**Background**

Our research group studies flat parts that take up a shape when heated. For our own experiments and demonstrations we need a small conductive spider: a body on eight legs that is delivered flat, rises on a laboratory hot plate and then stands by itself. It must also carry current, so that its body can serve as one pole of a small LED circuit.

**Goals**

- At 80 °C the legs arch at least 5 mm above the plate.
- It should rise untouched and unaided, the trunk included.
- Once cooled it keeps its shape and stands on its legs, with the trunk at least 0.5 mm clear of the plate.
- It can be made flat again and reused.
- Resistance between any two leg tips is at most 1 ohm.
- The head end can be told from the tail.

**Constraints**

- Volume: about 20 a year.
- It works on our hot plate, which has a flat glass top 120 mm square and runs at 80 °C. Flat or risen, the spider stays within the glass.
- The plate's heat is the only energy supply. Nothing may be attached to the spider while it rises.
- Delivered flat, it is at most 2.5 mm thick, so that it can be stored and posted between cards.
- Mass is at most 6 g.
- Storage and post may reach 45 °C. It must not start to rise there.
- At room temperature, with the trunk held, a careless touch of 0.3 N on a leg tip must leave no lasting bend.
- Use is indoors, in dry air, by people used to handling laboratory samples.

**Design reasoning**

**What has to move, and what has to stay**

The spider has to change shape at 80 °C, stay changed when cold, and not stir at 45 °C in the post. The plate is the only energy source, so the drive has to be in the material.

The first candidate is a leg of two bonded layers that expand differently. Two plastics that differ by 100 millionths per kelvin gain 0.6% of mismatch over 60 K. In a leg 1.5 mm thick that gives a curvature of about 1.5 × 0.006 / 1.5 = 0.006 per mm. A leg that arches by 90° in 25 mm needs about ten times as much, and this one would go flat again on cooling.

Shape-memory alloy wire would be strong enough to lift the trunk as well. It needs every leg heat-set in a fixture, and then eight joints to a trunk that must all conduct.

I choose a tough shape-memory resin. The spider is made in its risen shape, pressed flat at 80 °C and cooled flat. The strain stays frozen in until it is heated again, and it can be pressed flat again afterwards. The glass transition has to lie between 45 and 80 °C, so I specify 55 °C. Cold, the resin has a modulus of 2100 MPa and yields at about 45 MPa. Hot, it drops to 20 MPa, and that sets the limits of this design.

**A lattice rather than a sheet**

A solid sheet 1.5 mm thick in this outline has about 4.2 cm³ of resin, or 4.9 g. A conductive coat on both faces takes it past 6 g. It also strains more when pressed flat. The tightest bend in a leg is the last third of one blade, 57° in 8.5 mm, a radius of 8.5 mm. The sheet would see 0.75 / 8.5 = 8.8%.

I use two crossed layers of round strands, most of them 0.9 mm in diameter, with their centres 0.6 mm apart, so that they fuse by about 0.3 mm where they cross. Only one layer in each region runs along the leg, and its strands bend about their own middle: 0.45 / 8.5 = 5.3%. The strands of the waist between the trunk's two plates bend more tightly, 21° in 2.2 mm, a radius of 6.0 mm: 0.45 / 6.0 = 7.5%. Two of them have an upper strand fused on top along part of their length, and each such pair bends as one: about 0.73 / 6.0 = 12%. The turns of the cross strands may reach an estimated 12%. The resin must stretch at least 25%, hot and cold.

The trunk is two elliptical plates, each with rings below and a star of spokes above, joined by a waist of five strands. All eight roots end in the front plate's rim, which is 1.2 mm thick for that reason; the rear plate's rim is the same. Two short feelers mark the head.

**Legs: a root that rises, a blade that arches**

Each leg sweeps up by 26 to 42° in its root, then arches down by 75 to 98° in its blade, so that the tip points down at the plate. The amounts differ a little from leg to leg. The flat pattern is the same left and right.

The touch load sizes the root. The longest leg measures 44 mm along its length from rim to tip, so 0.3 N gives 13.2 N mm at most. Four lengthwise strands carry it. At 0.9 mm their section modulus is 4 × 0.072 = 0.29 mm³ and the stress can reach 46 MPa, which leaves no margin to yield. At 1.0 mm it is 0.39 mm³ and 34 MPa. The root's lower strands are therefore 1.0 mm, with a meander of ribs across them.

The blade has six lengthwise strands at 1.5 mm pitch above and a meander of fourteen rungs below. The lengthwise strands change layer between root and blade, so the joint needs overlap. The root's four run on under both turns of the blade's heel and end in its first rung. Each load path is then fused at several crossings and not at a butt end.

**What the hot legs can lift**

A hot root has a bending stiffness of 20 MPa × 4 × 0.049 mm⁴ = 3.9 N mm². Its tightest curve, 34° in 7.8 mm, has a radius of 13 mm, so fully flattened it pushes back with 0.30 N mm.

A leg weighs about 0.5 g. Propped at both ends over some 35 mm, it needs 0.0049 × 35 / 8 = 0.02 N mm to raise its own arch, which leaves plenty in hand. Lifting the whole spider puts 0.048 / 8 = 0.006 N on each tip, or about 0.2 N mm at the root. That would bend the tightest root upward by a further two thirds of its curve, and the others by a larger share of theirs. The legs would arch while the trunk stayed on the plate.

Thicker strands would lift more, but they add mass and strain. Even so, the lengthwise strands must grow, in height only because the roots have no room to widen, and the roots be drawn with less upward sweep, so that the hot legs still hold the trunk clear when its weight has bent them. Both have to be worked out together and tried on the plate; 1.1 g is in hand. Until then I need a helper: a glass slide 1.2 mm thick lies under the trunk until everything has cooled. Cold, the legs are about a hundred times stiffer and carry the trunk when the slide is taken away.

**Making it conduct without holding it flat**

Carbon-filled resin at around 100 S/m would put some 50 ohm in a single root. Copper plating conducts well, but 0.01 mm of it makes a strand about 500 times stiffer than the hot resin inside. It would also yield when pressed flat and hold the legs there.

I use a sprayed skin, 0.07 mm of silver-plated copper flake in soft urethane, bought to 200,000 S/m. One 0.9 mm strand then carries π × 0.97 × 0.07 = 0.21 mm² of skin, about 23 ohm per metre. Six strands in the blade and four in the root give 0.2 ohm a leg. With the trunk I estimate 0.7 ohm from tip to tip.

The skin goes on in the risen shape, before pressing, so its own spring also pulls toward the risen shape.

**Making twenty a year**

Moulding crossed round strands on curved legs would need a tool with many moving parts, which 20 a year can't justify. Filament printing would build the sloping strands from one or two beads, with weld lines across the bends. Resin printing gives round strands and open meshes in one piece, with no tool.

The process asks for gaps that drain. Between strands the blade has 0.6 mm one way and 0.75 mm the other. One of the tightest places is the inner part of the root, where the four lower strands are only 0.2 mm apart, and 0.06 mm once they are painted. Resin or paint may bridge them there. That does no electrical harm, but it stiffens the root, so washing needs care.

It prints back upward, so the supports mark only the underside, and it is washed and cured on them to keep the arches true. The supports come off in hot water, where the resin can't crack. Then it is sprayed, measured, pressed flat at 80 °C and cooled. There is nothing to assemble, no bought part and no cable on board. The LED's other pole comes from outside.

In use it goes on the plate with the slide under its trunk and a glass dish over it, because the legs leave the hot surface as they rise. After cooling it is lifted by the trunk only. Pressing it flat again at 80 °C resets it.

**Check against the brief**

- Arches 5 mm high: to be tested. The lowest is drawn about 7 mm high, over its top strands. I expect at least 80% of that when hot, some 5.6 mm.
- Rises unaided: missed. The legs do, but the trunk needs the slide.
- Stands with the trunk 0.5 mm clear: to be tested. It is drawn 1.2 mm clear on the front and rear tips, and I estimate that its weight sinks it by 0.45 mm.
- Reusable: to be tested. The resin allows it; the skin has to survive about 6% strain each time in the legs, 9 to 13% in the waist, and perhaps twice the legs' figure in the turns of the cross strands.
- At most 1 ohm: to be tested, estimated at 0.7.
- Head told from tail: met, by the feelers.
- Within 120 mm square: met, about 100 × 90 mm flat and less when risen.
- Heat only, nothing attached: met. The slide and dish lie loose.
- At most 2.5 mm thick: 1.8 mm over the rims and skin when fully flat. How flat it stays after pressing is to be tested.
- At most 6 g: met by calculation, 2.6 g of resin and 2.3 g of skin.
- Still at 45 °C: to be tested. The margin to the glass transition is 10 K, and resins soften gradually.
- 0.3 N at a tip: met by calculation, 34 MPa against 45. The margin is small, and a leg gives by more than 10 mm under that load.
- 20 a year: met, with no tooling.

**Still open**

- The model that follows still has the thinner strands and the steeper roots. This holds up its release, since the trunk can't yet rise without the slide.

design.py (build123d, millimetres) builds the pieces and their assembly, and ends with product, the parts list, where each made piece names the folder of its shop programs. Its other words: bodies: what moves as one, the first standing still; flexible: thin and springy; order: each copy with the way it comes from, and how far; show: about six seconds of the product at work; limbs: a latch, tab or flap that bends as part of its piece; yearly: how many are made in a year; spec: the ratings, loads, sizes and flows of such a product.

FILE: design.py
"""4D-printed conductive spider: one lattice of round strands in two crossed layers, in its risen shape.

It is delivered flat. At 80 C each root sweeps up and each blade arches down, and cooled it stays so.
Every strand is drawn in the flat pattern and laid on the curved skin of its region.
The head points to +x and the left legs to +y; the origin is the middle of the front plate's lower layer.
"""
import functools
import math

from build123d import *
from build123d import SkipClean


SWITCH_CELSIUS, PLATE_CELSIUS = 55, 80  # the resin's glass transition, and the hot plate
COLD_MODULUS, HOT_MODULUS = 2100, 20  # MPa
ELONGATION = 25  # per cent at least, cold and hot; pressed flat, the strands see 1 to 5.3 and the rungs' turns 12 at most
SKIN = 0.07  # silver-plated copper flake in soft urethane, 3.7 g/cm3, 200,000 S/m: 0.7 ohm from tip to tip
TRUNK_CLEARANCE = 1.2

# Strands, without the skin
STRAND = 0.9  # diameter
RIM_STRAND = 1.2
ROOT_STRAND = 1.0
EDGE_STRAND = 0.8
LOWER, UPPER = 0, 0.6  # heights of the two layers
TURN = 0.55  # centre-line radius of a strand's corners
NOSE = 0.2  # chamfer at a strand's ends
# The smooth strands are drawn as short straight moves: degrees a move, and sag of a move
STEP = {LOWER: 30, UPPER: 24}
SAG = {LOWER: 0.12, UPPER: 0.05}
RING_MOVES = 8  # moves in a quarter of a ring of half length 8

# Front plate: rings below (half length, half width), a star of spokes above
FRONT_RIM = (9.5, 8.0)
FRONT_RINGS = [(2.9, 1.5), (4.7, 3.0), (6.7, 5.2), (8.7, 7.2)]
FRONT_STAR = dict(petals=6, inner=(2.2, 1.4), outer=(8.6, 7.1))
SPOKE_GAP = 1.1  # between two spokes where they turn at the middle
DOME_RADIUS = 70

# Waist and abdomen
WAIST_LENGTH, WAIST_RISE = 2.2, 21
WAIST_STRANDS, WAIST_PITCH = 5, 1.2  # lower layer
WAIST_TIE = 1.0  # the strand across them, from the front plate
ABDOMEN_RIM = (8.0, 6.5)
ABDOMEN_RINGS = [(4.3, 2.6), (6.2, 4.4)]
ABDOMEN_STAR = dict(petals=8, inner=(3.0, 2.2), outer=(7.8, 6.3))
ABDOMEN_ARCH, ABDOMEN_CROWN = 25, 40  # degrees along it, radius across it

# Feelers: a meander below, a hairpin above
FEELER_START, FEELER_LENGTH, FEELER_DROOP = 9.0, 7.0, 18
FEELER_INNER, FEELER_OUTER = 1.6, 3.3
FEELER_RUNGS, FEELER_PITCH = 4, 1.8  # lower layer

# Roots: four strands along below, a meander of ribs across above
THIGH_WIDTH, SHANK_WIDTH = 3.6, 4.5  # between the outer strands
KNEE_LENGTH = 4.5
RIB_FIRST, RIB_LAST = 1.3, 3.1  # from the rim, and before the blade's first rung
RIB_HAND = {1: 1, 2: 1, 3: -1, 4: -1}  # the ribs run into the blade's heel at its front (1) or rear edge
HIP_SPOKE = {1: 45, 2: 75, 3: 105, 4: 135}  # the spoke that runs on over the rim into each root's first rib

# Blades: a meander of rungs across below, six strands along above
PITCH = 1.5
RUNGS, RUNG_PITCH = 14, 1.65
RUNG_TURN, RUNG_OVER = 0.8, 0.1  # the rungs' turns stand out and notch the blade's edges
BLADE_LENGTH, BLADE_WIDTH = 25.5, 5 * PITCH  # first rung to tip, and between the outer strands
HEEL, HEEL_CORNER, INNER_HEEL = 1.5, 1.1, 0.3  # where the outer and inner strands turn, behind the first rung
CLAW_LENGTH, CLAW_SHORT = 3.5, 0.3  # the two claws end short of the middle loop
SADDLE_RADIUS = 20  # the edges curl up

# The pattern, the same left and right; angles are from the head.
# pair: (place on the rim, heading of the thigh, heading of the blade, thigh, shank, ribs)
PAIRS = {
    1: (40, 64, 37, 4.7, 8.2, 7),
    2: (73, 89, 65, 5.1, 8.8, 7),
    3: (113, 90, 81, 2.2, 7.0, 6),
    4: (145, 123, 158, 4.7, 7.8, 7),
}
SIDES = {"left": 1, "right": -1}

# The pose: how far each leg has bent from flat, in degrees. Twist and slew are mirrored on the right.
# leg: (root: rise to the knee, rise past it, twist, slew), (blade: arch of each third, twist)
POSE = {
    ("left", 1): ((5, 22, -4, 4), ((11, 31, 47), 9)),
    ("left", 2): ((1, 25, 4, -3), ((8, 24, 43), -2)),
    ("left", 3): ((5, 23, 6, 0), ((15, 21, 39), 1)),
    ("left", 4): ((8, 34, 7, -3), ((22, 36, 35), -7)),
    ("right", 1): ((6, 29, 11, -4), ((20, 29, 49), -1)),
    ("right", 2): ((7, 23, 6, 2), ((13, 23, 57), 0)),
    ("right", 3): ((-2, 29, -3, 2), ((10, 27, 41), -12)),
    ("right", 4): ((7, 26, 11, 3), ((14, 29, 46), 0)),
}
STANCE = Location((0, 0, 3.4), (-0.4, -2.7, 0))  # it stands on the tips of its front and rear legs; its weight sinks the trunk by 0.45

# leg: (root: line from the first rung, degrees up), (blade: line from the first rung, degrees down from the root)
BENDS = {
    ("left", 1): ((-6, 10), (16, 43)),
    ("left", 2): ((-1, 12), (10, 24)),
    ("left", 3): ((0.5, 17), (12, 36)),
    ("left", 4): ((-6, 14), (13, 43)),
    ("right", 1): ((-6, 14), (13, 44)),
    ("right", 2): ((-4, 17), (13, 42)),
    ("right", 3): ((0.8, 17), (12, 35)),
    ("right", 4): ((-5, 13), (12, 37)),
}
OUTWARD = {2: (0, 1), 3: (0, 1), 1: (1, 0), 4: (-1, 0)}  # the axis that each left leg runs most nearly along


# Skins: each takes a point of the flat pattern (along, across) and a layer, and gives its place when risen.

def dome(x, y, layer=LOWER):
    """The front plate."""
    return Vector(x, y, layer - (x * x + y * y) / (2 * DOME_RADIUS))


def on_dome(x, y, heading):
    """Where a root, a feeler or the waist leaves the front plate."""
    normal = Vector(x, y, DOME_RADIUS).normalized()
    way = Vector(1, 0).rotate(Axis.Z, heading)
    return Plane(dome(x, y), x_dir=way - Vector(0, 0, way.dot(normal) / normal.Z), z_dir=normal).location


def curl(length, turns, along):
    """The place so far along a stretch that turns evenly by turns: (twist, arch down, slew left)."""
    turns = Vector(turns)
    axis, angle = turns.normalized(), turns.length * along / length
    radius, straight = length / math.radians(turns.length), axis * axis.X
    swung = Vector(1, 0, 0) - straight
    arc = swung * math.sin(math.radians(angle)) + axis.cross(swung) * (1 - math.cos(math.radians(angle)))
    return Location(straight * along + arc * radius, axis, angle)


def band(start, first, stretches, cup):
    """A strip that runs from start, where along = first, through stretches (length, turns); cup gives its curvature across."""
    stations = []
    for length, turns in stretches:
        stations.append((first, start, length, turns))
        first, start = first + length, start * curl(length, turns, length)

    def skin(along, across, layer=LOWER):
        begin, place, length, turns = next((s for s in reversed(stations) if s[0] <= along), stations[0])
        return (place * curl(length, turns, along - begin) * Pos(0, across, layer + cup(along) * across**2 / 2)).position

    return skin


def on_ellipse(halves, angle):
    return Vector(halves[0] * math.cos(math.radians(angle)), halves[1] * math.sin(math.radians(angle)))


def to_ellipse(halves, start, way=Vector(1, 0)):
    """How far from start, along way, a line comes out of an ellipse."""
    p, u = (Vector(v.X / halves[0], v.Y / halves[1]) for v in (start, way))
    return (math.sqrt(p.dot(u) ** 2 - u.dot(u) * (p.dot(p) - 1)) - p.dot(u)) / u.dot(u)


def ramp(share):
    return min(max(share, 0), 1)


def leg_skin(side, pair):
    """A leg: along is 0 at the blade's first rung; across is mirrored on the right."""
    hand = SIDES[side]
    place, heading, blade_heading, thigh, shank, _ = PAIRS[pair]
    (rise, sweep_up, root_twist, slew), (arches, twist) = POSE[side, pair]
    hip, to_knee = on_ellipse(FRONT_RIM, hand * place), thigh + KNEE_LENGTH
    roll = hand * root_twist / (to_knee + shank)
    stretches = [
        (thigh, (roll * thigh, -rise * thigh / to_knee, 0)),
        (KNEE_LENGTH, (roll * KNEE_LENGTH, -rise * KNEE_LENGTH / to_knee, hand * (blade_heading - heading + slew))),
        (shank, (roll * shank, -sweep_up, 0)),
        *((BLADE_LENGTH / len(arches), (hand * twist / len(arches), arch, 0)) for arch in arches),
    ]
    skin = band(on_dome(hip.X, hip.Y, hand * heading), -to_knee - shank, stretches, lambda along: ramp(1 + along / shank) / SADDLE_RADIUS)
    return lambda along, across, layer=LOWER: skin(along, hand * across, layer)


def tail_skin():
    """Waist and abdomen: along is 0 at the abdomen's middle and runs backward."""
    stretches = [(WAIST_LENGTH, (0, -WAIST_RISE, 0)), (2 * ABDOMEN_RIM[0], (0, ABDOMEN_ARCH, 0))]
    return band(on_dome(-FRONT_RIM[0], 0, 180), -WAIST_LENGTH - ABDOMEN_RIM[0], stretches, lambda along: -1 / ABDOMEN_CROWN)


def feeler_skin():
    return band(on_dome(FEELER_START, 0, 0), 0, [(FEELER_LENGTH, (0, FEELER_DROOP, 0))], lambda along: -1 / DOME_RADIUS)


# Strands

def laid(skin, layer, start, end):
    """Points on the skin along a line of the flat pattern, after its start."""
    middle = (start + end) / 2
    a, b, c = (skin(p.X, p.Y, layer) for p in (start, middle, end))
    if (b - a).cross((c - a).normalized()).length < SAG[layer]:
        return [c]
    return laid(skin, layer, start, middle) + laid(skin, layer, middle, end)


def rounded(layer, turn, before, corner, after):
    """The points that take a strand round a corner."""
    come, go = (corner - before).normalized(), (after - corner).normalized()
    angle = come.get_angle(go)
    steps = round(angle / STEP[layer])
    if steps < 2:
        return [corner]
    inward = (go - come * come.dot(go)).normalized()
    centre = corner - come * turn * math.tan(math.radians(angle / 2)) + inward * turn
    radius = turn / math.cos(math.radians(angle / steps / 2))
    angles = [math.radians(angle * (k + 0.5) / steps) for k in range(steps)]
    return [centre + (come * math.sin(a) - inward * math.cos(a)) * radius for a in angles]


def strand(skin, layer, corners, close=False, diameter=STRAND, turn=TURN):
    """A round strand through corners of the flat pattern, laid on a skin."""
    corners = [Vector(corner) for corner in corners + corners[:1] * close]
    points = [skin(corners[0].X, corners[0].Y, layer)]
    for start, end in zip(corners, corners[1:]):
        points += laid(skin, layer, start, end)
    points += points[1:2] * close
    path = [p for three in zip(points, points[1:], points[2:]) for p in rounded(layer, turn, *three)]
    first, last = [(path[-1] + path[0]) / 2] * 2 if close else (points[0], points[-1])
    way, outward = [*path, last][0] - first, Vector(0, 0, 1 if layer == UPPER else -1)
    with BuildPart() as part:
        with BuildLine():
            Polyline(first, *path, last)
        with BuildSketch(Plane(first, x_dir=way.cross(outward).cross(way), z_dir=way)):
            Circle(diameter / 2)
        sweep(transition=Transition.RIGHT, clean=False)
        if not close:
            chamfer(part.faces().filter_by(GeomType.PLANE).edges(), NOSE)
    return part.part


def ring(skin, halves, diameter=STRAND):
    """An elliptical strand of the lower layer."""
    moves = 4 * round(math.sqrt(halves[0] * RING_MOVES))
    return strand(skin, LOWER, [on_ellipse(halves, 360 * (k + 0.5) / moves) for k in range(moves)], True, diameter)


def star(skin, petals, inner, outer):
    """A plate's upper layer: one strand that runs in and out between the middle and the rim."""
    step, corners = 360 / petals, []
    for angle in (k * step for k in range(petals)):
        turn, half_gap = on_ellipse(inner, angle), on_ellipse(inner, angle + 90).normalized() * SPOKE_GAP / 2
        corners += [on_ellipse(outer, angle - step / 4), turn - half_gap, turn + half_gap, on_ellipse(outer, angle + step / 4)]
    return strand(skin, UPPER, corners, close=True)


def meander(stations, edges):
    """Corners of a strand that crosses from edge to edge at each station."""
    return [(along, across) for k, along in enumerate(stations) for across in edges(along)[:: -1 if k % 2 else 1]]


def both_sides(half):
    """Corners of a strand that comes back as its own mirror image."""
    return [*half, *((along, -across) for along, across in reversed(half))]


# Regions of the one piece

def front_plate():
    with BuildPart() as plate:
        add(ring(dome, FRONT_RIM, RIM_STRAND))
        add([ring(dome, halves) for halves in FRONT_RINGS])
        add(star(dome, **FRONT_STAR))
    return plate.part


def abdomen():
    skin, front = tail_skin(), -WAIST_LENGTH - ABDOMEN_RIM[0]
    lanes = [(k - (WAIST_STRANDS - 1) / 2) * WAIST_PITCH for k in range(WAIST_STRANDS)]
    waist = [[(front + to_ellipse(FRONT_RIM, Vector(FRONT_RIM[0], w)), w), (-to_ellipse(ABDOMEN_RIM, Vector(0, w)), w)] for w in lanes]
    tie = both_sides([(front + WAIST_TIE, lanes[-1] + STRAND / 2)])
    spokes = [on_ellipse(ABDOMEN_STAR["outer"], 180 + hand * 90 / ABDOMEN_STAR["petals"]) for hand in SIDES.values()]
    with BuildPart() as tail:
        add(ring(skin, ABDOMEN_RIM, RIM_STRAND))
        add([ring(skin, halves) for halves in ABDOMEN_RINGS])
        add([strand(skin, LOWER, lane) for lane in waist])
        add([star(skin, **ABDOMEN_STAR), strand(skin, UPPER, tie)])
        add([strand(skin, UPPER, [(front + WAIST_TIE, spoke.Y), (spoke.X + TURN, spoke.Y)], diameter=EDGE_STRAND) for spoke in spokes])
    return tail.part


def feeler(side):
    skin = feeler_skin()
    inner, outer = SIDES[side] * FEELER_INNER, SIDES[side] * FEELER_OUTER
    foot = (to_ellipse(FRONT_RIM, Vector(FEELER_START, inner)), inner)
    inner_foot, outer_foot = ((to_ellipse(FRONT_STAR["outer"], Vector(FEELER_START, w)) - NOSE, w) for w in (inner, outer))
    rungs = meander([FEELER_LENGTH - NOSE - k * FEELER_PITCH for k in reversed(range(FEELER_RUNGS))], lambda along: (inner, outer))
    with BuildPart() as palp:
        add(strand(skin, LOWER, [foot, *rungs]))
        add(strand(skin, UPPER, [inner_foot, (FEELER_LENGTH, inner), (FEELER_LENGTH, outer), outer_foot]))
    return palp.part


def leg(side, pair):
    skin = leg_skin(side, pair)
    place, heading, _, thigh, shank, ribs = PAIRS[pair]
    hip, way = on_ellipse(FRONT_RIM, place), Vector(1, 0).rotate(Axis.Z, heading)
    start, knee = -thigh - KNEE_LENGTH - shank, -KNEE_LENGTH - shank
    edge, root_edge = BLADE_WIDTH / 2, SHANK_WIDTH / 2

    def root_edges(along):
        half = (THIGH_WIDTH + (SHANK_WIDTH - THIGH_WIDTH) * ramp((along - knee) / KNEE_LENGTH)) / 2
        return -half, half

    def lane(share):
        """A lower strand of the root, from the rim to the blade's first rung."""
        across = share * THIGH_WIDTH / 2
        rim = start + to_ellipse(FRONT_RIM, hip + way.rotate(Axis.Z, 90) * across, way)
        return [(rim, across), (knee, across), (-shank, share * root_edge), (0, share * root_edge)]

    # Lower layer: the root's four strands pass under both turns of the heel and end in the blade's first rung
    lanes = [lane(share) for share in (-1, -1 / 3, 1 / 3, 1)]
    rungs = meander([k * RUNG_PITCH for k in range(RUNGS)], lambda along: (-edge - RUNG_OVER, edge + RUNG_OVER))

    # Upper layer: ribs across the root; on the blade an outer loop and an inner serpentine, which meet in two claws
    rib_pitch = (-start - RIB_FIRST - RIB_LAST) / (ribs - 1)
    rib_corners = meander([-RIB_LAST - k * rib_pitch for k in range(ribs)], lambda along: root_edges(along)[:: RIB_HAND[pair]])
    rib_path = [(NOSE - HEEL, -RIB_HAND[pair] * root_edge), *rib_corners]
    spoke = (on_ellipse(FRONT_STAR["outer"], HIP_SPOKE[pair]) - hip).rotate(Axis.Z, -heading)
    hip_tie = [(start + spoke.X - TURN, spoke.Y), (start + RIB_FIRST, spoke.Y / 2)]
    claw, toe = 1.5 * PITCH, BLADE_LENGTH - CLAW_SHORT
    outer = [(toe - STRAND / 2, claw), (BLADE_LENGTH - CLAW_LENGTH, edge), (HEEL_CORNER - HEEL, edge), (-HEEL, edge - HEEL_CORNER)]
    inner = [(toe, claw), (-INNER_HEEL, claw), (-INNER_HEEL, PITCH / 2), (BLADE_LENGTH, PITCH / 2)]

    with BuildPart() as limb:
        add([strand(skin, LOWER, rungs, turn=RUNG_TURN), *(strand(skin, LOWER, path, diameter=ROOT_STRAND) for path in lanes)])
        add([strand(skin, UPPER, both_sides(inner)), strand(skin, UPPER, rib_path)])
        add([strand(skin, UPPER, path, diameter=EDGE_STRAND) for path in (both_sides(outer), hip_tie)])
    return limb.part


@functools.cache
def make_spider():
    """The whole spider: front plate, abdomen, two feelers and eight legs in one continuous lattice."""
    with SkipClean(), BuildPart() as spider:
        add(front_plate())
        add([abdomen(), *(feeler(side) for side in SIDES), *(leg(side, pair) for side, pair in POSE)])
    return spider.part


def leg_hull(skin, first):
    """Points just outside a leg, from first to its tip."""
    points = []
    for step in range(round((BLADE_LENGTH + STRAND - first) / NOSE)):
        along = first + step * NOSE
        widening = min(ramp((along + HEEL + TURN) / HEEL), ramp((BLADE_LENGTH + TURN - along) / CLAW_LENGTH))
        width = SHANK_WIDTH + (BLADE_WIDTH + 2 * RUNG_OVER - SHANK_WIDTH) * widening + RIM_STRAND
        points += [skin(along, share * width / 2, layer) for share in (-1, 0, 1) for layer in (LOWER - UPPER, 2 * UPPER)]
    return points


def box_round(points):
    return [[pick(values) for values in zip(*map(tuple, points))] for pick in (min, max)]


def leg_limbs(side, pair):
    """A leg's blade and root between flat and standing (0); both turn about level lines square across the leg."""
    skin, ((root_line, rise), (blade_line, arch)) = leg_skin(side, pair), BENDS[side, pair]
    knee, crown, tip = (skin(along, 0, (LOWER + UPPER) / 2) for along in (root_line, blade_line, BLADE_LENGTH))
    axis = Vector(0, 0, 1).cross(tip - knee).normalized()

    # The blade rides on its root and never moves without it. Seen from the trunk their two bends are one turn
    # about the pole, which is no hinge in the piece and keeps the two together at the crown
    flat_crown = knee + (crown - knee).rotate(Axis((0, 0, 0), axis), rise)
    pole = (crown + flat_crown) / 2 + axis.cross(flat_crown - crown) / (2 * math.tan(math.radians(rise - arch) / 2))

    hull, outward = leg_hull(skin, root_line - SHANK_WIDTH), Vector(OUTWARD[pair][0], SIDES[side] * OUTWARD[pair][1])
    outer = [p for p in hull if (p - crown).dot(outward) > 0]
    inner = [p for p in hull if (p - knee).dot(outward) > 0 and (p - crown).dot(outward) < NOSE]
    blade = {"name": f"{side} blade {pair}", "box": box_round([crown, *outer]), "at": list(pole), "range": [rise - arch, 0]}
    root = {"name": f"{side} root {pair}", "box": box_round([knee, *inner]), "at": list(knee), "range": [0, rise]}
    return [{**limb, "of": "Spider-1", "axis": list(axis)} for limb in (blade, root)]


if __name__ == "__main__":
    spider = make_spider()
    assembly = Compound(children=[
        STANCE * spider,  # Spider-1
    ])

# No motor, bearing, cable or board: heat frees the strain that is frozen in the strands, and all sixteen bends run together.
blades, roots = zip(*(leg_limbs(side, pair) for side in SIDES for pair in OUTWARD))
flat = {blade["name"]: blade["range"][0] for blade in blades} | {root["name"]: root["range"][1] for root in roots}

product = {
    "name": "4D-printed conductive spider",
    "yearly": 20,
    "pieces": {
        # A thin, springy lattice, rubbery when hot. Cold, a tip gives 16 mm (0.4 N) before its root yields, so a finger only presses it to the table
        "Spider": {"folder": "spider", "material": "resin", "finish": "#cb8060 paint", "flexible": True},
    },
    "bodies": {"trunk": ["Spider-1"]},
    # Each blade arches by 75 to 98 degrees and each root sweeps up by 26 to 42, only while hot; cold, they keep the shape they have
    "limbs": [*blades, *roots],
    "order": [{"put": ["Spider-1"]}],
    "show": [
        {"move": flat, "seconds": 1},  # pressed flat while hot, and cooled so: as it is delivered
        {"move": dict.fromkeys(flat, 0), "seconds": 5},  # on the hot plate the roots sweep up and the blades arch onto their tips
    ],
    "spec": {"grams": 5},
}
